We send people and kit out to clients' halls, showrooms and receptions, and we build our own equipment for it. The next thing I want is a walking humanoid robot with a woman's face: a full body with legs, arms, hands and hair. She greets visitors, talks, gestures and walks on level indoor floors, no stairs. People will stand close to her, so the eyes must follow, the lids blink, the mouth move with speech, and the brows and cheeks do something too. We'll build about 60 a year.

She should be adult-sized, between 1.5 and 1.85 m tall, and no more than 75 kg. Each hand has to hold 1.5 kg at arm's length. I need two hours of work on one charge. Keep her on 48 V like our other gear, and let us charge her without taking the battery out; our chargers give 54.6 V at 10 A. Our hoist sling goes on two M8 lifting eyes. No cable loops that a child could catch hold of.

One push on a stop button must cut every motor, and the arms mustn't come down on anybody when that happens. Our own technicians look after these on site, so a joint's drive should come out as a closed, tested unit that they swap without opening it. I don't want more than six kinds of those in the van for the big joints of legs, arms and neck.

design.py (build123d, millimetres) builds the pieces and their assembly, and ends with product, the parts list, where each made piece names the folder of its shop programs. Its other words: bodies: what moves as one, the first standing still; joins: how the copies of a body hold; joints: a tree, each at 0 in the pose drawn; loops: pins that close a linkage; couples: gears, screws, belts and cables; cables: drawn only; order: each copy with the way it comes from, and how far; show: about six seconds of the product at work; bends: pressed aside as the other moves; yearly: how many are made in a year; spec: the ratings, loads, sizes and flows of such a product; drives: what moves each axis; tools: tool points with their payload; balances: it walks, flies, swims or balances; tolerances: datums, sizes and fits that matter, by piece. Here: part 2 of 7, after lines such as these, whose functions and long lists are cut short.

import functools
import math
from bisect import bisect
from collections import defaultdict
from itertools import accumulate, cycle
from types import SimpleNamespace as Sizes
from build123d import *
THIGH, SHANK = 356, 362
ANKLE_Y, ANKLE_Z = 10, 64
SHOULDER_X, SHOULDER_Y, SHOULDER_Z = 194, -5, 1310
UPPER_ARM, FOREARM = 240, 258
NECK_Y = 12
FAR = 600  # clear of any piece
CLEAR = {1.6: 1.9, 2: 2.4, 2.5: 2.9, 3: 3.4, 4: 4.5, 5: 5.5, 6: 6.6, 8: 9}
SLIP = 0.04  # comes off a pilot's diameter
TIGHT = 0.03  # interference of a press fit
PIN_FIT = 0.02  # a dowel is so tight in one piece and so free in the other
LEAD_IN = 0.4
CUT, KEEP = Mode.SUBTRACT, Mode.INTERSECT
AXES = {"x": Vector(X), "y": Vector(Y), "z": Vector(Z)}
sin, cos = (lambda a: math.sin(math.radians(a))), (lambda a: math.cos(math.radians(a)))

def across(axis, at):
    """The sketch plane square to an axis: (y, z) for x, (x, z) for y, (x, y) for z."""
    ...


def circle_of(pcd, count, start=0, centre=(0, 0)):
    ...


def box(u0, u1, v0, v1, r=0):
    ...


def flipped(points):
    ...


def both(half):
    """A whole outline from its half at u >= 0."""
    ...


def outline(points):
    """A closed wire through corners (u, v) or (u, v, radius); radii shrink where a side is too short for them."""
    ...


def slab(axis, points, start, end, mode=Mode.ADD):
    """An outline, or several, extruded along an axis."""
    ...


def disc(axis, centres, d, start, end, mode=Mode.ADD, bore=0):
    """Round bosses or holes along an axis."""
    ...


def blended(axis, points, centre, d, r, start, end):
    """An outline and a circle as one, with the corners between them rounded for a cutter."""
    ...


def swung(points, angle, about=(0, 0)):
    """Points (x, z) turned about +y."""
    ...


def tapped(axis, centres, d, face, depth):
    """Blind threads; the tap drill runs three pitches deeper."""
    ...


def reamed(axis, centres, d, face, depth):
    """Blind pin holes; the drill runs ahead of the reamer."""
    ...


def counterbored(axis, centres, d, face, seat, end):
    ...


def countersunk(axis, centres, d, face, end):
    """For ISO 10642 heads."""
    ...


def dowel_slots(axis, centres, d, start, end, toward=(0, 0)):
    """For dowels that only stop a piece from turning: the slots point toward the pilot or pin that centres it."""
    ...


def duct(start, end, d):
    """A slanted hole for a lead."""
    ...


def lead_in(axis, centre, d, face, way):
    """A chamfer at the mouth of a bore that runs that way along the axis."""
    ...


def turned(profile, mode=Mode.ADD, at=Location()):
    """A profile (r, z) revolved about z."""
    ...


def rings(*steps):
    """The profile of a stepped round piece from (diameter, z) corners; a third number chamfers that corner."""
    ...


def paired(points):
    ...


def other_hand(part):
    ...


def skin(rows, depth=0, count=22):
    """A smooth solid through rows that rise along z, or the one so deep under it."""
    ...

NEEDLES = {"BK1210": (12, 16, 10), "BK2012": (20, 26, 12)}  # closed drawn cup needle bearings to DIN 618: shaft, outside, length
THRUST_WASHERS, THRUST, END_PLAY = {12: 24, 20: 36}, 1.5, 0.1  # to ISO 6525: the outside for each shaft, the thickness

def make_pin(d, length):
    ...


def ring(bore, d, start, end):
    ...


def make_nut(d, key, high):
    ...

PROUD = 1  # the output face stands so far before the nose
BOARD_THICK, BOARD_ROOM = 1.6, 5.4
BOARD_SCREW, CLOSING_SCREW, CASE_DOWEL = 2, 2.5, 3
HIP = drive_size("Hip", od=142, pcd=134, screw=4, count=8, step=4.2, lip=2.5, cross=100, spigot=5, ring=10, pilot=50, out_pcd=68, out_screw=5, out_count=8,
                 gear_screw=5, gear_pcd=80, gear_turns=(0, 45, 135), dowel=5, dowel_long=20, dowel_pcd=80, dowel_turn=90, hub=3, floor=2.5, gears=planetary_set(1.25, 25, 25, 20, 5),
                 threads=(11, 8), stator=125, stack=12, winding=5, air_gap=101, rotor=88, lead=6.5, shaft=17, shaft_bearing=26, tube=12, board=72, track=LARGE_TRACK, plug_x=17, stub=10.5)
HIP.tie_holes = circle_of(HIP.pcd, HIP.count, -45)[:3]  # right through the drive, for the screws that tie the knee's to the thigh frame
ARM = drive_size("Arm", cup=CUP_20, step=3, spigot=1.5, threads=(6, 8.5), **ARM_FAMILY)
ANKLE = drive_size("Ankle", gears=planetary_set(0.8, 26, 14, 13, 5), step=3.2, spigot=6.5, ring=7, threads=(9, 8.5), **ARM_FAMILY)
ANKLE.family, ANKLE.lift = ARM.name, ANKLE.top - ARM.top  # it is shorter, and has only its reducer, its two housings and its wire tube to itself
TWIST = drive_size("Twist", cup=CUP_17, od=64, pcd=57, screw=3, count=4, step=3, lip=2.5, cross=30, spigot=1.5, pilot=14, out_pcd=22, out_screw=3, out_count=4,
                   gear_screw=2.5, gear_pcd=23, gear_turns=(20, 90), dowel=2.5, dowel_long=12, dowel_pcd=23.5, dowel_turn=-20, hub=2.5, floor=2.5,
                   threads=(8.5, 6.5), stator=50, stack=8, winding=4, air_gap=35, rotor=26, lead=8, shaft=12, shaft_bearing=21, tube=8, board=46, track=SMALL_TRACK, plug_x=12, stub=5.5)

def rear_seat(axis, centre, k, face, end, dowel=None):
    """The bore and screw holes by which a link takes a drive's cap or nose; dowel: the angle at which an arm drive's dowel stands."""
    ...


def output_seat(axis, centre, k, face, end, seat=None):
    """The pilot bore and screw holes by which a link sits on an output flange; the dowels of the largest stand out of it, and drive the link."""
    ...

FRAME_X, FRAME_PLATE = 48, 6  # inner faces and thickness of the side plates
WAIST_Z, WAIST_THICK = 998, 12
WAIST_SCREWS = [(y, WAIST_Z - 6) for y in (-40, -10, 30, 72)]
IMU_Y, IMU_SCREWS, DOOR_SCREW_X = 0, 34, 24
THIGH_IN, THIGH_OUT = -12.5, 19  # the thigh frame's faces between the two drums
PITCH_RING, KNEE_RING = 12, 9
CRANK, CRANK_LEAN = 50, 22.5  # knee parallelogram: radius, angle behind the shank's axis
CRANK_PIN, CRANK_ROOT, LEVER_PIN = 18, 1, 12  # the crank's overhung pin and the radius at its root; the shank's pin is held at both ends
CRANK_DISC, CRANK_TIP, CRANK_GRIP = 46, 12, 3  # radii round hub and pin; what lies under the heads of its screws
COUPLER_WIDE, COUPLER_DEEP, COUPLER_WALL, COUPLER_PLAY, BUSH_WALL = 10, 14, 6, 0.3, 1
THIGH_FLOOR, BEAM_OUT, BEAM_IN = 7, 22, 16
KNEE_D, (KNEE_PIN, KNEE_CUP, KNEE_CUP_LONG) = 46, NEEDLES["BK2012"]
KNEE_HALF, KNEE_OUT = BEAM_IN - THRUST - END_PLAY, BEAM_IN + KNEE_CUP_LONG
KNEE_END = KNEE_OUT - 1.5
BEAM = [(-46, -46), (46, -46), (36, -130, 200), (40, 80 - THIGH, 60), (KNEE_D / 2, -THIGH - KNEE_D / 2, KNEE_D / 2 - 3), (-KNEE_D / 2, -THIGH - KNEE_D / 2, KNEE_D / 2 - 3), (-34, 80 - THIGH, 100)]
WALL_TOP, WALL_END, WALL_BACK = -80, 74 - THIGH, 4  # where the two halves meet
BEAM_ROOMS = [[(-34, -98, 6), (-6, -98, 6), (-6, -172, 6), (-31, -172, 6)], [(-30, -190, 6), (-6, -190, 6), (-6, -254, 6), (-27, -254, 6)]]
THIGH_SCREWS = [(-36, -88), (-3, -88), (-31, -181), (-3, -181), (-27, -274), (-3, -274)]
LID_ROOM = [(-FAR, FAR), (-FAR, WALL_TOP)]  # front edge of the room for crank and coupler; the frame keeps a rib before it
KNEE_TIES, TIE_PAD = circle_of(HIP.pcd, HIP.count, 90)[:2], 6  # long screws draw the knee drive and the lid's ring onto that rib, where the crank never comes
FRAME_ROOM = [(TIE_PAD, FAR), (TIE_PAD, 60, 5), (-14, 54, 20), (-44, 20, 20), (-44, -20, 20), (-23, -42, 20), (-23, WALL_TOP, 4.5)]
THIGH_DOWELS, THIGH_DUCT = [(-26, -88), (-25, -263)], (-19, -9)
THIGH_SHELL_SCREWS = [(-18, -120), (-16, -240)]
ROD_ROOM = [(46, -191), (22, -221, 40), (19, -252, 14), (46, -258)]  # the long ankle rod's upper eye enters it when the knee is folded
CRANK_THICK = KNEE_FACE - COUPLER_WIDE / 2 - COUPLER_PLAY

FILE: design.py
def thigh_half(way, face, floor, room):
    """One half of the thigh frame, open toward x = 0; way: 1 outer, -1 inner."""
    disc("x", (0, 0), HIP.od, 0, face)
    slab("x", BEAM, 0, face)
    fillet(BuildPart._get_context().edges().filter_by(Axis.X).filter_by(lambda e: -70 < e.center().Z < -50), 10)
    with BuildSketch(across("x", 0)) as beam:
        add(Face(outline(BEAM)))
        Circle(HIP.od / 2 + 2, mode=CUT)
    extrude(beam.sketch, way * BEAM_OUT, dir=AXES["x"])
    slab("x", [*room, (WALL_BACK, WALL_TOP, 3), (WALL_BACK, -FAR), (FAR, -FAR), (FAR, FAR)], 0, floor, CUT)
    slab("x", [(-FAR, WALL_END), (WALL_BACK, WALL_END, 3), (WALL_BACK, -94, 6), (FAR, -94), (FAR, -FAR), (-FAR, -FAR)], 0, way * BEAM_IN, CUT)
    slab("x", BEAM_ROOMS, 0, way * (BEAM_OUT - 3), CUT)
    disc("x", (0, -THIGH), KNEE_D - 4, way * BEAM_IN, way * KNEE_OUT)
    disc("x", (0, -THIGH), KNEE_CUP - TIGHT, way * BEAM_IN, way * KNEE_OUT, CUT)
    lead_in("x", (0, -THIGH), KNEE_CUP - TIGHT, way * KNEE_OUT, -way)
    disc("x", THIGH_SHELL_SCREWS, CLEAR[4], 0, way * BEAM_OUT, CUT)
    slab("x", box(*THIGH_DUCT, WALL_END - 4, WALL_TOP + 4), 0, way * 4, CUT)
    disc("x", THIGH_DOWELS, 5 + way * PIN_FIT, 0, way * BEAM_OUT, CUT)


def make_thigh_frame_left():
    with BuildPart() as frame:
        thigh_half(-1, THIGH_IN, THIGH_IN + THIGH_FLOOR, FRAME_ROOM)
        slab("x", ROD_ROOM, -BEAM_OUT, 0, CUT)
        output_seat("x", (0, 0), HIP, THIGH_IN, THIGH_IN + THIGH_FLOOR)
        tapped("x", THIGH_SCREWS, 5, 0, -12)
        disc("x", KNEE_TIES, HIP.screw, THIGH_IN, 0, CUT)
    return frame.part


def make_thigh_frame_right():
    return other_hand(make_thigh_frame_left())


def make_thigh_lid_left():
    floor = THIGH_OUT - KNEE_RING
    with BuildPart(mode=Mode.PRIVATE) as pads:
        disc("x", (0, 0), HIP.od, 0, floor, bore=HIP.nose)
        slab("x", [swung(box(0, HIP.od, -TIE_PAD, TIE_PAD), -math.degrees(math.atan2(z, y))) for y, z in KNEE_TIES], 0, floor, KEEP)
    with BuildPart() as lid:
        thigh_half(1, THIGH_OUT, floor, LID_ROOM)
        add(pads.part)
        disc("x", KNEE_TIES, CLEAR[HIP.screw], 0, THIGH_OUT, CUT)
        rear_seat("x", (0, 0), HIP, THIGH_OUT, floor)
        counterbored("x", THIGH_SCREWS, 5, BEAM_OUT, 10, 0)
    return lid.part


def make_thigh_lid_right():
    return other_hand(make_thigh_lid_left())


def crank_pin_profile():
    r, top = (CRANK_PIN - SLIP) / 2, CRANK_THICK + COUPLER_WIDE + COUPLER_PLAY
    return [(0, 0), (r + CRANK_ROOT, 0), (r + CRANK_ROOT, CRANK_THICK), (r, CRANK_THICK, CRANK_ROOT), (r, top), (0, top)]


def make_knee_crank():
    """On the knee drive's output, z toward the coupler; the pin lies along x, and is hardened and ground."""
    r, tip = CRANK_DISC, CRANK + CRANK_TIP
    with BuildPart() as crank:
        slab("z", [(-r, -r, r), (r / 2, -r, r), (tip, -20, 30), (tip, 20, 30), (r / 2, r, r), (-r, r, r)], 0, CRANK_THICK)
        disc("z", (0, 0), 2 * tip - 0.5, 0, CRANK_THICK, KEEP)
        turned(crank_pin_profile(), at=Pos(CRANK, 0))
        output_seat("z", (0, 0), HIP, 0, CRANK_THICK, CRANK_GRIP)
    return crank.part


def make_knee_coupler():
    top, eye, bar, half = CRANK_PIN / 2 + COUPLER_WALL, LEVER_PIN / 2 + COUPLER_WALL, COUPLER_DEEP / 2, COUPLER_WIDE / 2
    with BuildPart() as coupler:
        slab("x", both([(0, top), (top, top, top), (top, -6, top), (bar, -22, top), (bar, 18 - THIGH, eye), (eye, 5 - THIGH, eye), (eye, -THIGH - eye, eye), (0, -THIGH - eye)]), -half, half)
        for z, pin in ((0, CRANK_PIN), (-THIGH, LEVER_PIN)):
            disc("x", (0, z), pin + 2 * BUSH_WALL, -half, half, CUT)
            lead_in("x", (0, z), pin + 2 * BUSH_WALL, half, -1)
    return coupler.part


def make_coupler_bush(pin):
    bore, d, half = pin + 0.03, pin + 2 * BUSH_WALL, COUPLER_WIDE / 2
    with BuildPart() as bush:
        turned(rings((bore, -half, 0.6), (d, -half), (d, half), (bore, half, 0.6)))
    return bush.part


def knee_pin_profile(to_grind=0):
    d, edge = KNEE_PIN + 2 * to_grind, 0.6 + to_grind
    return rings((12, -KNEE_END), (d, -KNEE_END, edge), (d, KNEE_END, edge), (12, KNEE_END))


def make_knee_pin():
    with BuildPart() as pin:
        turned(knee_pin_profile())
    return pin.part


# ================================================================ shank, ankle and foot
ANKLE_DRIVES = ((12, -138, -1), (12, -222, 1))  # y, z, the side of the output
ANKLE_MOUNT, ANKLE_PLATE = 28, 5
ANKLE_FACE = PROUD - ANKLE.mount - ANKLE_MOUNT
ANKLE_CRANK, ANKLE_CRANK_THICK, HEEL = 55, 8, 66
BALL_LONG, BALL_D, BALL_NECK, BALL_BORE = 18, 19, 12, 8  # each ball sits on the ground shoulder of a screw, which is fitted in crank or heel post
EYE_OD, EYE_WIDE, ROD_END, ROD_D, ROD_IN = 26, 8, 36, 8, 13
CRANK_BOLT, HEEL_BOLT = 25, 50  # lengths of these shoulders; the heel's runs through both balls
ROD_X = ANKLE_FACE - BALL_LONG / 2
ROD_LENGTHS = (224, 140)
CROSS_X, CROSS_Y, CHEEK = 14, 27, 8  # inner faces of the shank's fork and of the foot's uprights
ANKLE_PIN, ANKLE_CUP, UPRIGHT = NEEDLES["BK1210"]
PITCH_PIN_LONG, ROLL_PIN_LONG = 45, 25
SHANK_HEAD = [(-22, 22, 20), (19, 22, 19), (35, -46, 15), (20, -70, 20), (30, -84, 8), (30, -92.5), (-36, -92.5), (-24, -40, 60)]
SHANK_BODY = [(-36, -92.5), (30, -92.5), (30, -262, 5), (15, -300, 40), (15, -SHANK - 15, 14.9), (-15, -SHANK - 15, 14.9), (-14, -310, 40), (-32, -266, 20), (-36, -240, 30)]
COUPLER_SLOT = COUPLER_WIDE / 2 + COUPLER_PLAY
SHANK_RIMS = (ANKLE_MOUNT, CROSS_X, COUPLER_SLOT)  # the inner faces of motor plates, fork and coupler slot, whose edges are broken from the back
SHIN_SCREWS = [(-20, -84), (-15, -274)]
SHANK_WINDOWS = [[(-19, -24, 5), (-3, -24, 5), (-3, -74, 5), (-24, -74, 5)], [(-6, -274, 5), (15, -274, 5), (7, -308, 5), (-8, -308, 5)]]
SOLE, FOOT_PLATE = 6, 12
FOOT_TOP = SOLE + FOOT_PLATE - ANKLE_Z
FOOT_EDGE = both([(0, 76), (26, 76, 20), (27, -30, 60), (32, -100, 60), (20, -142, 18), (0, -142)])
UPRIGHT_SCREWS, SHOE_SCREWS = 16, [(0, -84), (0, -118)]


def shank_half(z):
    return KNEE_HALF if z > SHANK_BODY[0][1] else CROSS_X + CHEEK


def make_shank_frame_left():
    lever, fork = (CRANK * sin(CRANK_LEAN), -CRANK * cos(CRANK_LEAN)), CROSS_X + CHEEK
    with BuildPart() as frame:
        slab("x", SHANK_HEAD, -KNEE_HALF, KNEE_HALF)
        slab("x", SHANK_BODY, -fork, fork)
        disc("x", (0, -SHANK), ANKLE_CUP + 10, -CROSS_X - UPRIGHT, CROSS_X + UPRIGHT)
        for y, z, way in ANKLE_DRIVES:
            slab("x", box(y - 26, SHANK_BODY[1][0], z - 45.5, z + 45.5), -way * fork, -way * ANKLE_MOUNT)
        for y, z, way in ANKLE_DRIVES:
            slab("x", [(y - 38.5, z - 38.5, 38.5), (FAR, z - 38.5), (FAR, z + 38.5), (y - 38.5, z + 38.5, 38.5)], -way * ANKLE_MOUNT, way * fork, CUT)
        for y, z, way in ANKLE_DRIVES:
            blended("x", box(y - 26, y + 26, z - 45.5, z + 45.5), (y, z), ANKLE.od + 1, 4.5, -way * ANKLE_MOUNT, -way * (ANKLE_MOUNT + ANKLE_PLATE))
            rear_seat("x", (y, z), ANKLE, -way * ANKLE_MOUNT, -way * (ANKLE_MOUNT + ANKLE_PLATE), 270)
        slab("y", box(-COUPLER_SLOT, COUPLER_SLOT, -34, 40), lever[0] - COUPLER_DEEP / 2 - 0.5, FAR, CUT)
        slab("y", box(-COUPLER_SLOT, COUPLER_SLOT, -78, -20, 4.5), 5, FAR, CUT)
        slab("y", box(-CROSS_X, CROSS_X, -FAR, 42 - SHANK, 7), -FAR, FAR, CUT)
        slab("x", SHANK_WINDOWS, -fork, fork, CUT)
        for y, z in SHIN_SCREWS:
            tapped("x", (y, z), 3, -shank_half(z), 9)
        disc("x", (0, 0), KNEE_PIN - TIGHT, -KNEE_HALF, KNEE_HALF, CUT)
        disc("x", lever, LEVER_PIN - PIN_FIT, -KNEE_HALF, KNEE_HALF, CUT)
        disc("x", (0, -SHANK), ANKLE_CUP - TIGHT, -FAR, FAR, CUT)
        for s in (1, -1):
            lead_in("x", (0, 0), KNEE_PIN - TIGHT, s * KNEE_HALF, -s)
            lead_in("x", (0, -SHANK), ANKLE_CUP - TIGHT, s * (CROSS_X + UPRIGHT), -s)
    return frame.part


def make_shank_frame_right():
    return other_hand(make_shank_frame_left())


def make_ankle_crank():
    """On an ankle drive's output, z outward; the rod end lies along x."""
    with BuildPart() as crank:
        slab("z", [(-22, -22, 22), (4, -22, 22), (ANKLE_CRANK + 9, -7.5, 9), (ANKLE_CRANK + 9, 7.5, 9), (4, 22, 22), (-22, 22, 22)], 0, ANKLE_CRANK_THICK)
        output_seat("z", (0, 0), ANKLE, 0, ANKLE_CRANK_THICK)
        disc("z", (ANKLE_CRANK, 0), BALL_BORE + PIN_FIT, 0, ANKLE_CRANK_THICK, CUT)
    return crank.part


def make_rod_end():
    """The ball's bore runs along x and the shank points to -z."""
    with BuildPart() as eye:
        disc("x", (0, 0), EYE_OD, -EYE_WIDE / 2, EYE_WIDE / 2)
        turned(rings((0, -11), (7.5, -11), (12, -19), (12, -ROD_END), (0, -ROD_END)))
        Sphere(BALL_D / 2 + 0.03, mode=CUT)
        disc("z", (0, 0), ROD_D, -ROD_END, 16 - ROD_END, CUT)
    return eye.part


def make_rod_end_ball():
    with BuildPart() as ball:
        Sphere(BALL_D / 2, rotation=(0, 90, 0))
        disc("x", (0, 0), BALL_NECK, -BALL_LONG / 2, BALL_LONG / 2)
        disc("x", (0, 0), BALL_BORE, -BALL_D, BALL_D, CUT)
    return ball.part


def rod_length(k):
    return ROD_LENGTHS[k] - 2 * (ROD_END - ROD_IN)


def make_long_ankle_rod():
    return make_pin(ROD_D, rod_length(0))


def make_short_ankle_rod():
    return make_pin(ROD_D, rod_length(1))


def make_rod_lock_nut():
    return make_nut(ROD_D, 13, 4)


def make_ankle_cross():
    """Carries the hardened pins of both axes."""
    x, y = (face - THRUST - END_PLAY for face in (CROSS_X, CROSS_Y))
    with BuildPart() as cross:
        slab("z", box(-x, x, -y, y, 1.5), -11, 11)
        disc("x", (0, 0), ANKLE_PIN - TIGHT, -x, x, CUT)
        for s in (1, -1):
            reamed("y", (0, 0), ANKLE_PIN - TIGHT, s * y, -s * 15)
    return cross.part


def make_ankle_upright():
    """Its origin lies on the roll axis, at the face toward the cross."""
    with BuildPart() as upright:
        slab("y", [(-14, FOOT_TOP), (14, FOOT_TOP), (14, 14, 14), (-14, 14, 14)], 0, UPRIGHT)
        disc("y", (0, 0), ANKLE_CUP - TIGHT, 0, UPRIGHT, CUT)
        lead_in("y", (0, 0), ANKLE_CUP - TIGHT, UPRIGHT, -1)
        tapped("z", [(s * UPRIGHT_SCREWS / 2, UPRIGHT / 2) for s in (1, -1)], 5, FOOT_TOP, 12)
    return upright.part


def make_heel_post():
    half = ROD_X - BALL_LONG / 2
    with BuildPart() as post:
        slab("x", [(-20, FOOT_TOP), (8, FOOT_TOP), (8, 8, 8), (-6.5, 8, 7.5)], -half, half)
        disc("x", (0, 0), BALL_BORE + PIN_FIT, -half, half, CUT)
        tapped("z", [(0, -13), (0, 2)], 5, FOOT_TOP, 12)
    return post.part


FOOT_SCREWS = [(s * UPRIGHT_SCREWS / 2, t * (CROSS_Y + UPRIGHT / 2)) for s in (1, -1) for t in (1, -1)] + [(0, HEEL - 13), (0, HEEL + 2)]


def make_foot_plate():
    with BuildPart() as plate:
        slab("z", FOOT_EDGE, FOOT_TOP - FOOT_PLATE, FOOT_TOP)
        countersunk("z", FOOT_SCREWS, 5, FOOT_TOP - FOOT_PLATE, FOOT_TOP)
        countersunk("z", SHOE_SCREWS, 4, FOOT_TOP - FOOT_PLATE, FOOT_TOP)
    return plate.part


# ================================================================ torso frame and electrics
FRAME_OUT = FRAME_X + FRAME_PLATE
DECK_Z, DECK_THICK, DECK_FRONT, DECK_BACK = 1212, 8, -52, 96
NECK_PLATE_Z, NECK_PLATE_THICK = 1321, 8
BULKHEAD_Y, BULKHEAD_THICK = -60, 8
SIDE_EDGE = [(-62, WAIST_Z - WAIST_THICK, 6), (100, WAIST_Z - WAIST_THICK, 6), (100, 1250, 40), (84, 1338, 10), (62, 1354, 8), (-38, 1354, 20), (-62, 1336, 10)]
SIDE_WINDOWS = [box(-38, 4, 1012, 1066, 10), box(30, 58, 1012, 1066, 10), box(-22, 44, 1098, 1190, 12), box(70, 86, 1046, 1172, 8), box(-26, 46, 1228, 1258, 10)]
DECK_SCREWS = [(y, DECK_Z + DECK_THICK / 2) for y in (-36, 20, 76)]
NECK_SCREWS = [(y, NECK_PLATE_Z + NECK_PLATE_THICK / 2) for y in (-48, 60, 76)]
BULKHEAD_SCREWS = [(BULKHEAD_Y + BULKHEAD_THICK / 2, z) for z in (1016, 1100, 1196)]
LUG_X, LUG_Y, LUG_TOP, EYE_COLLAR = 72, 42, 1366, 14
LUG_SCREWS = [(LUG_Y + s * 6, 1344) for s in (1, -1)]
COMPUTER = (-42, 64, 1078, 1206, 30)  # y0, y1, z0, z1, thickness
COMPUTER_SCREWS = [(y, z) for y in (-34, 56) for z in (1086, 1198)]
FAN_AT, FAN_SIDE, FAN_THICK = (11, 1156), 50, 10
FAN_SCREWS = [(FAN_AT[0] + s * 20, FAN_AT[1] + t * 20) for s in (1, -1) for t in (1, -1)]
SHELL_SCREWS = {"yoke": [(-55, 1306), (-44, 1250)], "upper back": [(66, 1306), (72, 1244)], "belly": [(-50, 1050), (-50, 1150)], "flank": [(17, 1062), (70, 1024), (78, 1192)]}
SHOULDER_SPACER = 19
BATTERY = (46, -50, 104, 210)  # half width, front, back, height
BATTERY_BUTTON, RAIL, RAIL_WIDE, RAIL_LONG, RAIL_Y = (0, 1100), 1.5, 14, 130, 18
BATTERY_EAR, BATTERY_SCREWS = 4, paired([(38, DECK_Z + DECK_THICK / 2)])  # the pack's two ears stop against the power deck, and are screwed to it
PLUG_LONG, PLUG_CLEAR = 16, 2  # the plug stands so far out of the pack, and ends so far short of its socket's floor
CHARGE_AT, CHARGE_D = (0, 1060), 20  # the pack's charge socket, which is reached through the door
POWER_BOARD, POWER_AT, STANDOFF = (84, 110), 10, 6
POWER_HOLES = [(s * 37, t * 50) for s in (1, -1) for t in (1, -1)]
POWER_TERMINALS = Sizes(minus=(-24, -40), plus=(-7, -45), unswitched=(7, -45), switched=(22, -35))  # M5 screw terminals: two for the battery, two for the contactor
CONVERTERS = {"hands": ("24 V", 1048), "computers": ("12 V", 1094), "face": ("6 V", 1140), "neck": ("12 V", 1186)}
CONVERTER_Z = {load: z for load, (_, z) in CONVERTERS.items()}
CONVERTER_SCREWS, SOCKET_Z = [(-34, 0), (34, 0)], 1013
SOCKET_SCREWS = paired([(22, SOCKET_Z)])
SCANNER_Y, SCANNER_SCREWS = -56, [(-15, -15), (15, 15)]
CONTACTOR_AT, CONTACTOR_SCREWS = (0, 82), [(-28, 0), (28, 0)]


def make_side_plate():
    with BuildPart() as plate:
        slab("x", SIDE_EDGE, -FRAME_PLATE / 2, FRAME_PLATE / 2)
        slab("x", SIDE_WINDOWS, -FRAME_PLATE, FRAME_PLATE, CUT)
        rear_seat("x", (SHOULDER_Y, SHOULDER_Z), ARM, -FRAME_PLATE, FRAME_PLATE, 90)
        for d, holes in ((CLEAR[5], WAIST_SCREWS), (CLEAR[4], DECK_SCREWS + NECK_SCREWS + BULKHEAD_SCREWS), (5, LUG_SCREWS), (4, COMPUTER_SCREWS + sum(SHELL_SCREWS.values(), []))):
            disc("x", holes, d, -FRAME_PLATE, FRAME_PLATE, CUT)
    return plate.part


def edge_threads(centres):
    for s in (1, -1):
        tapped("x", centres, 4, s * FRAME_X, -s * 8)


def make_power_deck():
    with BuildPart() as deck:
        slab("z", box(-FRAME_X, FRAME_X, DECK_FRONT, DECK_BACK), DECK_Z, DECK_Z + DECK_THICK)
        slab("z", box(-29, 29, -42, 66, 8), DECK_Z, DECK_Z + DECK_THICK, CUT)
        disc("z", [(x, y + POWER_AT) for x, y in POWER_HOLES], 3, DECK_Z, DECK_Z + DECK_THICK, CUT)
        disc("z", [(x, y + CONTACTOR_AT[1]) for x, y in CONTACTOR_SCREWS], 4, DECK_Z, DECK_Z + DECK_THICK, CUT)
        edge_threads(DECK_SCREWS)
        tapped("y", paired([(DOOR_SCREW_X, DECK_Z + DECK_THICK / 2)]) + BATTERY_SCREWS, 4, DECK_BACK, -9)
    return deck.part


def make_neck_plate():
    top = NECK_PLATE_Z + NECK_PLATE_THICK
    with BuildPart() as plate:
        slab("z", both([(0, 84), (FRAME_X, 84), (FRAME_X, -56), (24, -80, 6), (0, -80)]), NECK_PLATE_Z, top)
        slab("z", box(-30, 30, 54, 76, 8), NECK_PLATE_Z, top, CUT)
        slab("z", [box(s * 43, s * FAR, SHOULDER_Y - 32, SHOULDER_Y + 32, 4.5) for s in (1, -1)], NECK_PLATE_Z, top, CUT)
        rear_seat("z", (0, NECK_Y), TWIST, NECK_PLATE_Z, top)
        disc("z", [(x, y + SCANNER_Y) for x, y in SCANNER_SCREWS], CLEAR[3], NECK_PLATE_Z, top, CUT)
        edge_threads(NECK_SCREWS)
    return plate.part


def make_bulkhead():
    back = BULKHEAD_Y + BULKHEAD_THICK
    with BuildPart() as plate:
        slab("y", box(-FRAME_X, FRAME_X, WAIST_Z + 2, DECK_Z - 2), BULKHEAD_Y, back)
        slab("y", [box(-22, 22, z - 15, z + 15, 8) for z in CONVERTER_Z.values()], BULKHEAD_Y, back, CUT)
        slab("y", box(-15, 15, SOCKET_Z - 7, SOCKET_Z + 7, 4), BULKHEAD_Y, back, CUT)
        disc("y", [(x, z) for x, _ in CONVERTER_SCREWS for z in CONVERTER_Z.values()] + SOCKET_SCREWS, 3, BULKHEAD_Y, back, CUT)
        edge_threads(BULKHEAD_SCREWS)
    return plate.part


def make_lifting_lug():
    foot, under = FRAME_OUT + 10, LUG_TOP - 14
    with BuildPart() as lug:
        slab("y", [(FRAME_OUT, 1338), (foot, 1338), (foot, under, 3), (LUG_X + 8, under), (LUG_X + 8, LUG_TOP), (FRAME_OUT, LUG_TOP)], -12, 12)
        disc("x", [(y - LUG_Y, z) for y, z in LUG_SCREWS], CLEAR[5], FRAME_OUT, foot, CUT)
        disc("z", (LUG_X, 0), 8, under, LUG_TOP, CUT)
    return lug.part


def make_lifting_eye():
    with BuildPart() as eye:
        turned(rings((0, -13), (8, -13, 0.8), (8, 0), (15, 0), (15, EYE_COLLAR + 3), (11, EYE_COLLAR + 6), (0, EYE_COLLAR + 6)))
        with Locations(Plane.YZ * Pos(0, EYE_COLLAR + 18)):
            Torus(14, 3.5)
    return eye.part


def shoulder_spacer_profile():
    return rings((ARM.nose - 6, -4), (ARM.nose - SLIP, -4, LEAD_IN), (ARM.nose - SLIP, 0), (ARM.od, 0), (ARM.od, SHOULDER_SPACER, LEAD_IN), (ARM.nose, SHOULDER_SPACER, LEAD_IN), (ARM.nose, 4), (ARM.nose - 6, 4))


def make_shoulder_spacer():
    with BuildPart() as spacer:
        turned(shoulder_spacer_profile())
        disc("z", ARM.holes, CLEAR[ARM.screw], 0, SHOULDER_SPACER, CUT)
        disc("z", ARM.case_dowel, CASE_DOWEL - PIN_FIT, 0, SHOULDER_SPACER, CUT)
        disc("z", ARM.case_dowel, CASE_DOWEL + PIN_FIT, SHOULDER_SPACER - 6, SHOULDER_SPACER, CUT)
    return spacer.part


def make_battery():
    half, front, back, high = BATTERY
    with BuildPart() as pack:
        slab("y", box(-half, half, WAIST_Z + RAIL, WAIST_Z + RAIL + high, 6), front, back)
        disc("y", BATTERY_BUTTON, 14, back, back + 10)
        slab("y", box(-12, 12, SOCKET_Z - 5, SOCKET_Z + 5, 2), front - PLUG_LONG, front)
        slab("y", box(-30, 30, 1160, 1184, 6), back - 16, back, CUT)
        slab("y", [box(x - 7, x + 7, z - 20, z + 6, 4) for x, z in BATTERY_SCREWS], DECK_BACK, DECK_BACK + BATTERY_EAR)
        disc("y", BATTERY_SCREWS, CLEAR[4], DECK_BACK, DECK_BACK + BATTERY_EAR, CUT)
        disc("y", CHARGE_AT, CHARGE_D + 3, back, back + 2)
        disc("y", CHARGE_AT, CHARGE_D, back, back + 11)
        disc("y", CHARGE_AT, CHARGE_D - 4, back + 3, back + 11, CUT)
        disc("y", circle_of(7, 2, 0, CHARGE_AT), 2.5, back + 3, back + 9)
    return pack.part


def make_battery_rail():
    """An angle along z, with a ramp at each end."""
    end = RAIL_LONG / 2
    with BuildPart() as rail:
        for axis in "xy":
            slab(axis, [(0, -end), (0.8, -end), (RAIL, 6 - end), (RAIL, end - 6), (0.8, end), (0, end)], 0, RAIL_WIDE)
    return rail.part


def make_battery_socket():
    with BuildPart() as socket:
        slab("y", box(-28, 28, SOCKET_Z - 9, SOCKET_Z + 9, 3), BULKHEAD_Y - 3, BULKHEAD_Y)
        slab("y", box(-14.5, 14.5, SOCKET_Z - 6.5, SOCKET_Z + 6.5, 4), BULKHEAD_Y - 14, BULKHEAD_Y + 7)
        slab("y", box(-12.1, 12.1, SOCKET_Z - 5.1, SOCKET_Z + 5.1, 2), BATTERY[1] - PLUG_LONG - PLUG_CLEAR, BULKHEAD_Y + 7, CUT)
        disc("y", SOCKET_SCREWS, CLEAR[3], BULKHEAD_Y - 3, BULKHEAD_Y, CUT)
    return socket.part


def flanged_box(half, deep, high, holes, d):
    """A bought unit on a flat foot, which lies on z = 0."""
    with BuildPart() as unit:
        slab("z", box(-half - 11, half + 11, -deep, deep, 3), 0, 2)
        slab("z", box(-half, half, -deep, deep, 3), 2, high)
        disc("z", holes, CLEAR[d], 0, 2, CUT)
    return unit.part


def make_converter():
    return flanged_box(28, 22, 20, CONVERTER_SCREWS, 3)


def make_contactor():
    return flanged_box(22, 13, 44, CONTACTOR_SCREWS, 4)


def make_inertial_sensor():
    return flanged_box(12, 12, 14, [(s * IMU_SCREWS / 2, 0) for s in (1, -1)], 3)


def make_scanner():
    with BuildPart() as scanner:
        slab("z", box(-19, 19, -19, 19, 4), 0, 14)
        turned(rings((0, 14), (35, 14), (35, 32, 3), (0, 32)))
        disc("z", SCANNER_SCREWS, 3, 0, 8, CUT)
    return scanner.part


def make_computer():
    """Its base lies on x = 0."""
    y0, y1, z0, z1, thick = COMPUTER
    with BuildPart() as computer:
        slab("x", box(y0, y1, z0, z1, 5), 0, 3)
        slab("x", box(y0, y1, z0 + 14, z1 - 14, 5), 3, thick)
        slab("x", [box(y, y + 3, z0, z1) for y in range(y0 + 6, y1 - 4, 8) if min(abs(y + 1.5 - f) for f, _ in FAN_SCREWS) > 4], thick - 9, thick, CUT)
        disc("x", COMPUTER_SCREWS, CLEAR[4], 0, 3, CUT)
        disc("x", FAN_SCREWS, 3, thick - 8, thick, CUT)
    return computer.part


def make_fan():
    with BuildPart() as fan:
        slab("z", box(-FAN_SIDE / 2, FAN_SIDE / 2, -FAN_SIDE / 2, FAN_SIDE / 2, 4), 0, FAN_THICK)
        disc("z", (0, 0), FAN_SIDE - 3, 0, FAN_THICK, CUT, bore=22)
        with Locations((0, 0, FAN_THICK / 2 + 1)), PolarLocations(16, 7):
            Box(13, 9, 0.8, rotation=(35, 0, 0))
        slab("z", [box(-24, 24, -1.5, 1.5), box(-1.5, 1.5, -24, 24)], 0, 2)
        disc("z", [(y - FAN_AT[0], z - FAN_AT[1]) for y, z in FAN_SCREWS], CLEAR[3], 0, FAN_THICK, CUT)
    return fan.part


def make_power_board():
    with BuildPart() as board:
        slab("z", box(-POWER_BOARD[0] / 2, POWER_BOARD[0] / 2, -POWER_BOARD[1] / 2, POWER_BOARD[1] / 2), 0, BOARD_THICK)
        disc("z", POWER_HOLES, 3.2, 0, BOARD_THICK, CUT)
    return board.part


def make_board_spacer():
    return ring(3.2, 6, 0, STANDOFF)


# ================================================================ arm brackets
ARM_LONG = PROUD - ARM.mount  # from the face that holds an arm drive to its output
SHOULDER_FACE = FRAME_OUT + SHOULDER_SPACER + ARM_LONG - SHOULDER_X
SHOULDER_MOUNT, ARM_YAW_MOUNT, ELBOW_MOUNT, TWIST_MOUNT = 31, -91, 31, -56
ARM_PLATE, LEG_HALF, BOSS_D, BOSS_GRIP = 8, 18, 42, 7.5
SHOULDER_FOOT, ARM_LEG_Y, FOREARM_LEG_X = -46, (-40, -30), (-42, -33)
ARM_YAW_FACE, ELBOW_TOP = ARM_YAW_MOUNT - ARM_LONG, 13
TWIST_FACE = TWIST_MOUNT + TWIST.mount - PROUD
SHOULDER_SHELL_SCREWS = [(-11, -54), (11, -54)]
ELBOW_CAP_SCREWS, ELBOW_HOUSING_SCREWS, ELBOW_COVER_SCREWS = [(-33, 0), (-11, -31)], paired([(9, 43)]), paired([(10, -32)])  # from the elbow's axis
SLEEVE_SCREWS, HOOD_SCREWS = [(x, ARM_YAW_FACE - 6.5) for x in (-9, 24)], [(-54, -12), (-54, 18)]


def make_shoulder_bracket():
    back, half = SHOULDER_MOUNT + ARM_PLATE, ARM.od / 2
    with BuildPart() as bracket:
        slab("x", [(-26, -26, 8), (back, -26), (back, 26), (-26, 26, 8)], SHOULDER_FACE, SHOULDER_FOOT)
        slab("y", [(SHOULDER_FOOT, -26), (-10, -half, half), (half, -half, half), (half, half, half), (-10, half, half), (SHOULDER_FOOT, 26)], SHOULDER_MOUNT, back)
        disc("y", (0, 0), ARM.od + 1, SHOULDER_MOUNT, back)
        rear_seat("y", (0, 0), ARM, SHOULDER_MOUNT, back, 0)
        output_seat("x", (0, 0), ARM, SHOULDER_FACE, SHOULDER_FOOT, SHOULDER_FOOT - 5)
        disc("y", (-40, 0), 8, SHOULDER_MOUNT, back, CUT)
        for s in (1, -1):
            tapped("z", HOOD_SCREWS, 3, s * 26, -s * 7)
    return bracket.part


def drop_shape(r, reach, half):
    """The outline round a circle and a leg of that half width, which stands so far off along -v."""
    turn = math.degrees(math.atan2(half, reach) + math.acos(r / math.hypot(reach, half)))
    knee = r * math.tan(math.radians((turn - 90) / 2))
    return both([(0, r), (r, r, r), (r, knee, r), (half, -reach), (0, -reach)])


def flared_leg(half, foot, top, r):
    return both([(0, top + 10), (half, top + 10), (half, top, 6.5), (r, top), (r, foot), (0, foot)])

def make_upper_arm_bracket():
    (front, back), face, top, r = ARM_LEG_Y, SHOULDER_MOUNT - ARM_LONG, ARM_YAW_MOUNT + ARM_PLATE, ARM.od / 2
    with BuildPart() as bracket:
        slab("y", flared_leg(LEG_HALF, ARM_YAW_MOUNT, top, r), front, back)
        slab("y", box(-r, r, ARM_YAW_MOUNT, top), back, r)
        slab("z", drop_shape(r, -front, LEG_HALF), ARM_YAW_MOUNT, 0, KEEP)
        blended("y", box(-LEG_HALF, LEG_HALF, top, 0), (0, 0), BOSS_D, 9, front, back)
        disc("y", (0, 0), BOSS_D, back, face)
        rear_seat("z", (0, 0), ARM, ARM_YAW_MOUNT, top, 90)
        output_seat("y", (0, 0), ARM, face, front, face - BOSS_GRIP)
        disc("y", SHOULDER_SHELL_SCREWS, CLEAR[3], front, back, CUT)
        slab("y", box(-4, 4, top + 6, top + 22, 4), front, back, CUT)
    return bracket.part


def make_elbow_bracket():
    out, under = ELBOW_MOUNT + ARM_PLATE, ARM_YAW_FACE - ELBOW_TOP
    with BuildPart() as bracket:
        blended("x", both([(0, -UPPER_ARM), (14, -UPPER_ARM), (14, under, 6.5), (22, under), (22, ARM_YAW_FACE), (0, ARM_YAW_FACE)]), (0, -UPPER_ARM), ARM.od, 7, ELBOW_MOUNT, out)
        for s in (1, -1):
            slab("z", [(ELBOW_MOUNT, s * 22), (out, s * 22), (out, s * 14)], under - 7, ARM_YAW_FACE, CUT)
        slab("z", [(-24, -22, 10), (ELBOW_MOUNT, -22), (ELBOW_MOUNT, 22), (-24, 22, 10)], under, ARM_YAW_FACE)
        rear_seat("x", (0, -UPPER_ARM), ARM, ELBOW_MOUNT, out, 270)
        output_seat("z", (0, 0), ARM, ARM_YAW_FACE, under, under + 5)
        slab("x", box(-4, 4, under - 26, under - 6, 4), ELBOW_MOUNT, out, CUT)
        tapped("x", [(y, z - UPPER_ARM) for y, z in paired(ELBOW_CAP_SCREWS)], 2.5, out, -5)
        disc("x", [(y, z - UPPER_ARM) for y, z in ELBOW_HOUSING_SCREWS], CLEAR[3], ELBOW_MOUNT, out, CUT)
        for s in (1, -1):
            tapped("y", SLEEVE_SCREWS, 3, s * 22, -s * 7)
    return bracket.part


def make_forearm_bracket():
    (out, inner), face, top = FOREARM_LEG_X, ELBOW_MOUNT - ARM_LONG, TWIST_MOUNT + ARM_PLATE - 1
    r, half = TWIST.od / 2, LEG_HALF - 2
    with BuildPart() as bracket:
        slab("x", flared_leg(half, TWIST_MOUNT, top, r), out, inner)
        slab("x", box(-r, r, TWIST_MOUNT, top), inner, r)
        slab("z", [(v, u, *radius) for u, v, *radius in drop_shape(r, -out, half)], TWIST_MOUNT, 0, KEEP)
        blended("x", box(-half, half, top, 0), (0, 0), BOSS_D, 9, out, inner)
        disc("x", (0, 0), BOSS_D, inner, face)
        rear_seat("z", (0, 0), TWIST, TWIST_MOUNT, top)
        output_seat("x", (0, 0), ARM, face, out, face - BOSS_GRIP)
        slab("x", box(-4, 4, -46, -24, 4), out, inner, CUT)
        disc("x", ELBOW_COVER_SCREWS, 3, out, inner, CUT)
    return bracket.part


# ================================================================ forearm and wrist
WEB_HALF, WEB_X, FOREARM_FLANGE = 4, (-14, 17), 4
PUSH_X, PUSH_Y, PUSH_TOP, PUSH_END, PUSH_HALF, PUSH_DEEP = 6, 25, -118, -196, 8, 32  # the two wrist actuators
PUSH_SCREWS, PUSH_ROD = [(4.5, -124), (-4.5, -131)], 7
PUSH_DOWELS, PUSH_LUG, PUSH_LUG_SCREW = [(0, -142), (0, -188)], 4, (7.5, -201)  # the dowels take the thrust and the links' side force
WRIST_LEVER, WRIST_LINK, WRIST_PIN = 17, 36, 4
WRIST_FORK, WRIST_CHEEK, WRIST_BASE = 8, (14.5, 19), (-20, -26)
LINK_BALL, LINK_BALL_LONG, LINK_SCREW, LINK_FOOT = 11, 12, 4, 5
FOREARM_SHELL_SCREWS = [(0, -150), (0, -200)]
WRIST_SCREWS = circle_of(32, 4, 45)  # wrist flange: four M3 on 32


def make_forearm_frame():
    under = TWIST_FACE - FOREARM_FLANGE
    with BuildPart() as frame:
        slab("y", [(-18, under), (18, under), (WEB_X[1], under - 11, 20), (WEB_X[1], -214, 20), (13, -227, 20), (13, -FOREARM - 4.5), (-13, -FOREARM - 4.5), (-13, -225, 20),
                   (WEB_X[0], -210, 20), (WEB_X[0], under - 11, 20)], -WEB_HALF, WEB_HALF)
        disc("z", (0, 0), 36, -FAR, TWIST_FACE, KEEP)
        disc("z", (0, 0), 36, under, TWIST_FACE)
        slab("y", box(-WRIST_FORK, WRIST_FORK, -FAR, 22 - FOREARM, 4), -FAR, FAR, CUT)
        slab("y", box(-9, -2, -136, under, 3), -WEB_HALF, WEB_HALF, CUT)
        disc("z", (0, 0), TWIST.pilot, under - 4, TWIST_FACE, CUT)
        lead_in("z", (0, 0), TWIST.pilot, TWIST_FACE, -1)
        disc("z", TWIST.out_holes, CLEAR[TWIST.out_screw], under, TWIST_FACE, CUT)
        disc("y", [(PUSH_X + x, z) for x, z in paired([*PUSH_SCREWS, PUSH_LUG_SCREW])], 3, -WEB_HALF, WEB_HALF, CUT)
        disc("y", [(PUSH_X + x, z) for x, z in PUSH_DOWELS], 3 - PIN_FIT, -WEB_HALF, WEB_HALF, CUT)
        tapped("x", FOREARM_SHELL_SCREWS, 3, WEB_X[0], 7)
        disc("x", (0, -FOREARM), WRIST_PIN - PIN_FIT, -FAR, FAR, CUT)
    return frame.part


def make_wrist_actuator():
    """Its origin lies on the rod's axis, level with the elbow; +y looks outward."""
    base, face, (x, z) = WEB_HALF - PUSH_Y, PUSH_DEEP - PUSH_Y, PUSH_LUG_SCREW
    with BuildPart() as case:
        slab("z", box(-PUSH_HALF, PUSH_HALF, base, face, 2), PUSH_END, PUSH_TOP)
        slab("y", [(1, PUSH_END + 5), (1, z - 3.5, 3), (x + 3.5, z - 3.5, 3), (x + 3.5, PUSH_END + 2), (PUSH_HALF - 2, PUSH_END + 5)], base, base + PUSH_LUG)
        disc("z", (0, 0), PUSH_ROD + 0.06, PUSH_END, PUSH_END + 58, CUT)
        disc("y", [*PUSH_SCREWS, PUSH_LUG_SCREW], CLEAR[3], -FAR, FAR, CUT)
        disc("y", PUSH_DOWELS[0], 3 + PIN_FIT, base, base + 4.5, CUT)
        dowel_slots("y", PUSH_DOWELS[1:], 3, base, base + 4.5, PUSH_DOWELS[0])
        disc("y", flipped(PUSH_SCREWS), 3, face, face - 7, CUT)
    return case.part


def make_wrist_actuator_rod():
    """Its origin is the middle of the link's ball, which is screwed to the side of its foot."""
    seat = -LINK_BALL_LONG / 2
    with BuildPart() as rod:
        disc("z", (0, 0), PUSH_ROD, 8.5, 64)
        slab("x", [(seat - LINK_FOOT, -5), (seat, -5), (seat, 8.5, 1), (4, 8.5), (4, 12), (seat - LINK_FOOT, 12)], -5, 5)
        disc("y", (0, 0), LINK_SCREW, -FAR, 0, CUT)
    return rod.part


def make_wrist_link():
    with BuildPart() as link:
        disc("y", [(0, 0), (0, -WRIST_LINK)], LINK_BALL + 3, -1.5, 1.5)
        slab("y", box(-2.5, 2.5, -WRIST_LINK, 0), -1.5, 1.5)
        with Locations((0, 0, 0), (0, 0, -WRIST_LINK)):
            Sphere(LINK_BALL / 2 + 0.03, mode=CUT)
    return link.part


def make_wrist_link_ball():
    with BuildPart() as ball:
        Sphere(LINK_BALL / 2)
        disc("y", (0, 0), 5.6, -LINK_BALL_LONG / 2, LINK_BALL_LONG / 2)
        disc("y", (0, 0), LINK_SCREW + 0.05, -FAR, FAR, CUT)
    return ball.part


def make_wrist_cross():
    wide, long = WRIST_FORK - 0.1, WRIST_CHEEK[0] - 0.1
    with BuildPart() as cross:
        slab("z", both([(4.5, long), (4.5, 4.5, 3.2), (wide, 4.5), (wide, -4.5), (4.5, -4.5, 3.2), (4.5, -long)]), -4, 4)
        for axis in "xy":
            disc(axis, (0, 0), WRIST_PIN + 0.04, -FAR, FAR, CUT)
    return cross.part


def make_wrist_yoke():
    (inner, outer), (top, under) = WRIST_CHEEK, WRIST_BASE
    with BuildPart() as yoke:
        slab("y", [(-17, under), (17, under), (17, top, 5), (WRIST_LEVER + 5, -5, 5), (WRIST_LEVER + 5, 5, 5), (-6, 6, 6), (-6, top, 5.5), (-17, top)], -outer, outer)
        slab("x", box(-inner, inner, top, FAR), -FAR, FAR, CUT)
        disc("y", (0, 0), WRIST_PIN - PIN_FIT, -FAR, FAR, CUT)
        disc("y", (WRIST_LEVER, 0), LINK_SCREW, -FAR, FAR, CUT)
        disc("z", WRIST_SCREWS, CLEAR[3], under, top, CUT)
        disc("z", (0, 0), 12, under, top, CUT)
    return yoke.part


# ================================================================ hand
# The back of the hand looks to +x and the thumb stands at -y. A finger is drawn straight, pointing to -z from its knuckle
KNUCKLE_Z, FINGER_YS, FINGER_HALF = -108, (-30, -10, 10, 30), 8
FINGER_NAMES = ("index", "middle", "ring", "little")
FINGER, THUMB = Sizes(name="Finger", first=42, tip=46, bend=48), Sizes(name="Thumb", first=34, tip=34, bend=25)
FINGER_RANGE, DRIVE_LEVER, SLIT = 85, 9.5, 1.8
ANCHOR, TIP_ARM, TIP_ANGLE = (-5, 4.2), 6.2, 55  # the link's pins on the palm and on the tip
PUSHER = (36, 15, 5)  # finger actuator: length, its end above the knuckle, half side
PUSHER_X, PUSHER_PIVOT = 7, 47  # it swings on a pin, so that its rod takes no side force
SWING_AT, SWING_Z, THUMB_SLOPE, THUMB_BONE, THUMB_SWING = (-14, -31), -42, 55, 60, 62
# The thumb's hub is pinned to a steel spindle that runs in a flanged bush at each end; the motor only turns it, by a tang
SWING_HUB, SWING_HUB_D, SWING_PIN_Z, SWING_PLAY = (-13, 7), 17, -3, 0.2
SWING_MOTOR = (12, 32)
SINTERED_BUSH_FLANGED_BORE = 8  # shaft diameter
SINTERED_BUSH_FLANGED_OD = 12  # outside diameter
SINTERED_BUSH_FLANGED_L = 8  # length in all, flange included
SINTERED_BUSH_FLANGED_FLANGE = 16  # flange diameter
SINTERED_BUSH_FLANGED_T = 2  # flange thickness
SINTERED_BUSH_FLANGED_CH = 0.4  # chamfers
SPINDLE, SPINDLE_ENDS, TANG, TANG_SLOT, TANG_LONG = SINTERED_BUSH_FLANGED_BORE, (-23, 15), 2.5, 2.6, 4
THUMB_DUCTS = (((-11, -28, -71), (6, -19, -52)), ((-7, -23, -24), (-2, -4, -44)))
PALM_BACK, BACK_SCREWS, PILOT = 13, paired([(20, -75)]), 1.7  # the pilot hole of a tapping screw 2.2
PALM_CUFF = -35  # above it the palm is whole, round the inserts of the wrist
THUMB_FOLDS = [box(-30, 30, z, z + 1.2) for z in range(26, 47, 4)]
PALM_ROWS = ((-118, -11, 16, -41, 41, 6, 6, 0), (-95, -14, 18, -43, 43, 5, 5, 0), (-65, -16, 19, -41, 39, 4, 4, 0), (-42, -17, 19, -33, 31, 3.5, 3.5, 0), (-22, -17, 17, -25, 25, 3.5, 3.5, 0))
THUMB_ROWS = ((-8, -10, 13, -11, 11, 5, 5, 0), (10, -12, 15, -13, 13, 4, 4, 0), (28, -16, 16, -15, 15, 3, 3, 0), (46, -14, 15, -11, 11, 3, 3, 0), (62, -9, 13, -8, 8, 3, 3, 0))
BACK_SLOT = box(2, 18, -45, -43.5, 0.7)
BACK_EDGE = [(-40, -101, 5), (40, -101, 5), (36, -62, 30), (25, PALM_CUFF - 0.4, 8), (-17, PALM_CUFF - 0.4, 8), (-27, -54, 20), (-40, -70, 10)]


def tip_pin(k):
    return (TIP_ARM * cos(TIP_ANGLE), TIP_ARM * sin(TIP_ANGLE) - k.first)


def drive_pin(bend):
    """Where the rod takes hold of the first phalanx."""
    return swung([(DRIVE_LEVER, 0)], bend - FINGER_RANGE / 2)[0]


def link_length(k):
    return round(math.dist(ANCHOR, tip_pin(k)), 1)


def make_first_phalanx(k):
    with BuildPart() as bone:
        slab("z", box(-7.5, 7.5, -FINGER_HALF, FINGER_HALF, 3.5), -k.first + 1, -9.5)
        slab("y", [(-4.2, 4.2, 4), (2, 5), *swung([(DRIVE_LEVER + 3.5, 3.2, 3), (DRIVE_LEVER + 3.5, -3.2, 3)], -FINGER_RANGE / 2), (7.5, -3, 6), (7, -10), (-3, -10), (-2.5, -5, 3), (-4.2, -3, 2)], -FINGER_HALF, FINGER_HALF)
        disc("y", (0, -k.first), 13, -FINGER_HALF, FINGER_HALF)
        slab("y", [(-FAR, 20), (FAR, 20), (FAR, -13), (5.9, -13), (5.9, -k.first), (-5.6, -k.first), (-5.6, -20), (-FAR, -20)], -SLIT, SLIT, CUT)
        slab("y", [(-FAR, 13 - k.first), (-4, 10.5 - k.first), (FAR, 10.5 - k.first), (FAR, -FAR), (-FAR, -FAR)], -4.9, 4.9, CUT)
        slab("y", [(-6.5, -k.first), (-6.5, 8 - k.first), (-9, 14 - k.first), (-9, -k.first)], -FAR, FAR, CUT)
        disc("y", drive_pin(0), 2.2, -FAR, FAR, CUT)
        disc("y", (0, 0), 3.2, -FAR, FAR, CUT)
        disc("y", (0, -k.first), 2.95, -FAR, FAR, CUT)
    return bone.part


def make_tip_phalanx(k):
    rows = ((-k.tip, -13, -9, -2, 2, 2, 2, 0), (3 - k.tip, -15, -5, -5.5, 5.5, 2.3, 2.3, 0), (11 - k.tip, -12.5, 0.5, -7, 7, 2.6, 2.6, 0), (-k.tip / 2, -7.5, 6, -7.6, 7.6, 3, 3, 0), (-7.5, -4, 7, -7.8, 7.8, 3.5, 3.5, 0))
    pin = (tip_pin(k)[0], tip_pin(k)[1] + k.first)
    with BuildPart() as bone:
        add(skin(rows, count=10))
        slab("y", [(-4.5, 4.5, 4.5), (pin[0] + 2.6, pin[1] + 2.8, 2.8), (pin[0] + 2.8, -2), (6, -9), (-3, -9), (-4.5, -2)], -4.6, 4.6)
        slab("y", [(-FAR, 20), (FAR, 20), (FAR, -2), (2, -3), (-FAR, -3)], -SLIT, SLIT, CUT)
        disc("y", (0, 0), 3.2, -FAR, FAR, CUT)
        disc("y", pin, 1.95, -FAR, FAR, CUT)
    return bone.part


def make_coupling_link(k):
    with BuildPart() as link:
        slab("z", box(-2.2, 2.2, -link_length(k) - 2.2, 2.2, 2.2), 0, 3)
        disc("z", [(0, 0), (0, -link_length(k))], 2.05, 0, 3, CUT)
    return link.part


def make_finger_actuator():
    """Its origin is the pivot."""
    long, end, half = PUSHER
    nose = end - PUSHER_PIVOT
    with BuildPart() as case:
        slab("z", box(-half, half, -half, half, 1), nose, nose + long)
        disc("z", (0, 0), 3.26, nose, nose + 26, CUT)
        disc("y", (0, 0), 2.05, -half, half, CUT)
    return case.part


def make_finger_actuator_rod():
    with BuildPart() as rod:
        disc("z", (0, 0), 3.2, 1.5, 32)
        disc("y", (0, 0), 4.6, -1.6, 1.6)
        disc("y", (0, 0), 1.98, -FAR, FAR, CUT)
    return rod.part


def finger_seat(y, z):
    """The fork for a finger whose knuckle lies at z, and the bed of its actuator, open to the back."""
    long, end, half = PUSHER
    slab("y", [(-FAR, z + 11), (-4, z + 11), (0, z + 14), (FAR, z + 14), (FAR, -FAR), (-FAR, -FAR)], y - FINGER_HALF - 0.3, y + FINGER_HALF + 0.3, CUT)
    slab("y", box(PUSHER_X - half - 0.6, FAR, z, z + end + long + 0.6), y - half - 0.25, y + half + 0.25, CUT)


def knuckle_holes(z):
    disc("y", (0, z), 2.95, -FAR, FAR, CUT)
    disc("y", [(ANCHOR[0], z + ANCHOR[1]), (PUSHER_X, z + PUSHER_PIVOT)], 1.95, -FAR, FAR, CUT)


def make_palm_left():
    under, over = (SWING_Z + end + s * (SWING_PLAY + SINTERED_BUSH_FLANGED_T) for end, s in zip(SWING_HUB, (-1, 1)))
    floor, (x, y), r = SWING_Z + SPINDLE_ENDS[0] - 0.5 - SWING_MOTOR[1], SWING_AT, SWING_HUB_D / 2 + 0.5
    with BuildPart() as palm:
        add(skin(PALM_ROWS, count=10))
        slab("y", [(-FAR, WRIST_BASE[1]), (FAR, WRIST_BASE[1]), (FAR, PALM_CUFF), (PALM_BACK, PALM_CUFF), (PALM_BACK, KNUCKLE_Z - 6, 10), (-10, KNUCKLE_Z - 6, 8), (-30, -70)], -FAR, FAR, KEEP)
        disc("z", SWING_AT, 2 * r, floor, under)
        slab("z", [(-FAR, -FAR), (0, -FAR), (0, -28, 12), (-6, -18, 8), (-FAR, -18)], under, over, CUT)
        slab("z", [(x - r, y - r, r), (x + r - 3, y - r, r), (4, -20), (-15, -16), (x - r, y + 4, r)], over, WRIST_BASE[1])
        disc("z", SWING_AT, SINTERED_BUSH_FLANGED_OD + 0.3, floor + 2, 0, CUT)
        for ends in THUMB_DUCTS:
            duct(*ends, 3)
        for y in FINGER_YS:
            finger_seat(y, KNUCKLE_Z)
        knuckle_holes(KNUCKLE_Z)
        slab("x", box(-34, 30, KNUCKLE_Z + 50.5, KNUCKLE_Z + 60, 3), 3, FAR, CUT)
        slab("x", box(-6, 6, KNUCKLE_Z + 54, 0), -4, FAR, CUT)
        counterbored("x", BACK_SCREWS, 2, -FAR, PALM_BACK - 2, PALM_BACK)
        disc("z", WRIST_SCREWS, 4, WRIST_BASE[1] - 6, WRIST_BASE[1], CUT)
        disc("z", WRIST_SCREWS, 3.2, WRIST_BASE[1] - 9, WRIST_BASE[1], CUT)
    return palm.part


def make_palm_right():
    return other_hand(make_palm_left())


def make_hand_back_left():
    with BuildPart() as cover:
        add(skin(tuple((z, x0 - 30, x1 + 1.5, y0 - 10, y1 + 10, 4, 4, 0) for z, x0, x1, y0, y1, *_ in PALM_ROWS), count=10))
        slab("x", box(-FAR, FAR, -FAR, FAR), -FAR, PALM_BACK + 2, CUT)
        slab("x", box(-FAR, FAR, -FAR, FAR), PALM_BACK, PALM_BACK + 2)
        slab("x", BACK_EDGE, PALM_BACK, FAR, KEEP)
        slab("x", BACK_SLOT, PALM_BACK + 6, FAR, CUT)
        slab("x", [box(y - 5.4, y + 5.4, KNUCKLE_Z + 14, KNUCKLE_Z + 42) for y in FINGER_YS], PALM_BACK, PALM_BACK + 1, CUT)
        disc("x", BACK_SCREWS, PILOT, PALM_BACK, PALM_BACK + 5.5, CUT)
    return cover.part


def make_hand_back_right():
    return other_hand(make_hand_back_left())


def make_thumb_bone():
    """Drawn along the thumb, its knuckle at the origin; the hub stands on the swing axis."""
    hub = Pos(0, 0, THUMB_BONE) * Rot(0, THUMB_SLOPE, 0)
    with BuildPart() as bone:
        add(skin(THUMB_ROWS, count=10))
        engraved("y", THUMB_FOLDS, -30, 30, skin(THUMB_ROWS, 0.8, 10))
        slab("y", [(-9, -6, 6), (PALM_BACK, -6, 10), (PALM_BACK + 6, 30), (PALM_BACK, THUMB_BONE), (-20, THUMB_BONE), (-20, 20)], -FAR, FAR, KEEP)
        turned(box(0, SWING_HUB_D / 2, *SWING_HUB), at=hub)
        turned(rings((0, SWING_HUB[0]), (25, SWING_HUB[0]), (25, -40), (0, -40)), CUT, hub)
        turned(rings((0, SWING_HUB[1]), (60, SWING_HUB[1]), (60, 40), (0, 40)), CUT, hub)
        turned(box(0, SPINDLE / 2 + 0.05, *SWING_HUB), CUT, hub)
        disc("y", swung([(0, SWING_PIN_Z)], THUMB_SLOPE, (0, THUMB_BONE)), 2.95, -FAR, FAR, CUT)
        finger_seat(0, 0)
        knuckle_holes(0)
    return bone.part


def make_thumb_motor():
    with BuildPart() as motor:
        disc("z", (0, 0), SWING_MOTOR[0], 2 - SWING_MOTOR[1], 0)
        disc("z", (0, 0), 4.05, -8, 0, CUT)
    return motor.part


def make_thumb_motor_shaft():
    with BuildPart() as shaft:
        disc("z", (0, 0), 4, 0, TANG_LONG)
        slab("z", box(-TANG / 2, TANG / 2, -4, 4), 0, TANG_LONG, KEEP)
        disc("z", (0, 0), 4, -8, 0)
    return shaft.part


def make_thumb_spindle():
    low, high = SPINDLE_ENDS
    with BuildPart() as spindle:
        disc("z", (0, 0), SPINDLE - SLIP, low, high)
        slab("z", box(-TANG_SLOT / 2, TANG_SLOT / 2, -SPINDLE, SPINDLE), low, low + TANG_LONG, CUT)
        disc("y", (0, SWING_PIN_Z), 3 + PIN_FIT, -SPINDLE, SPINDLE, CUT)
    return spindle.part
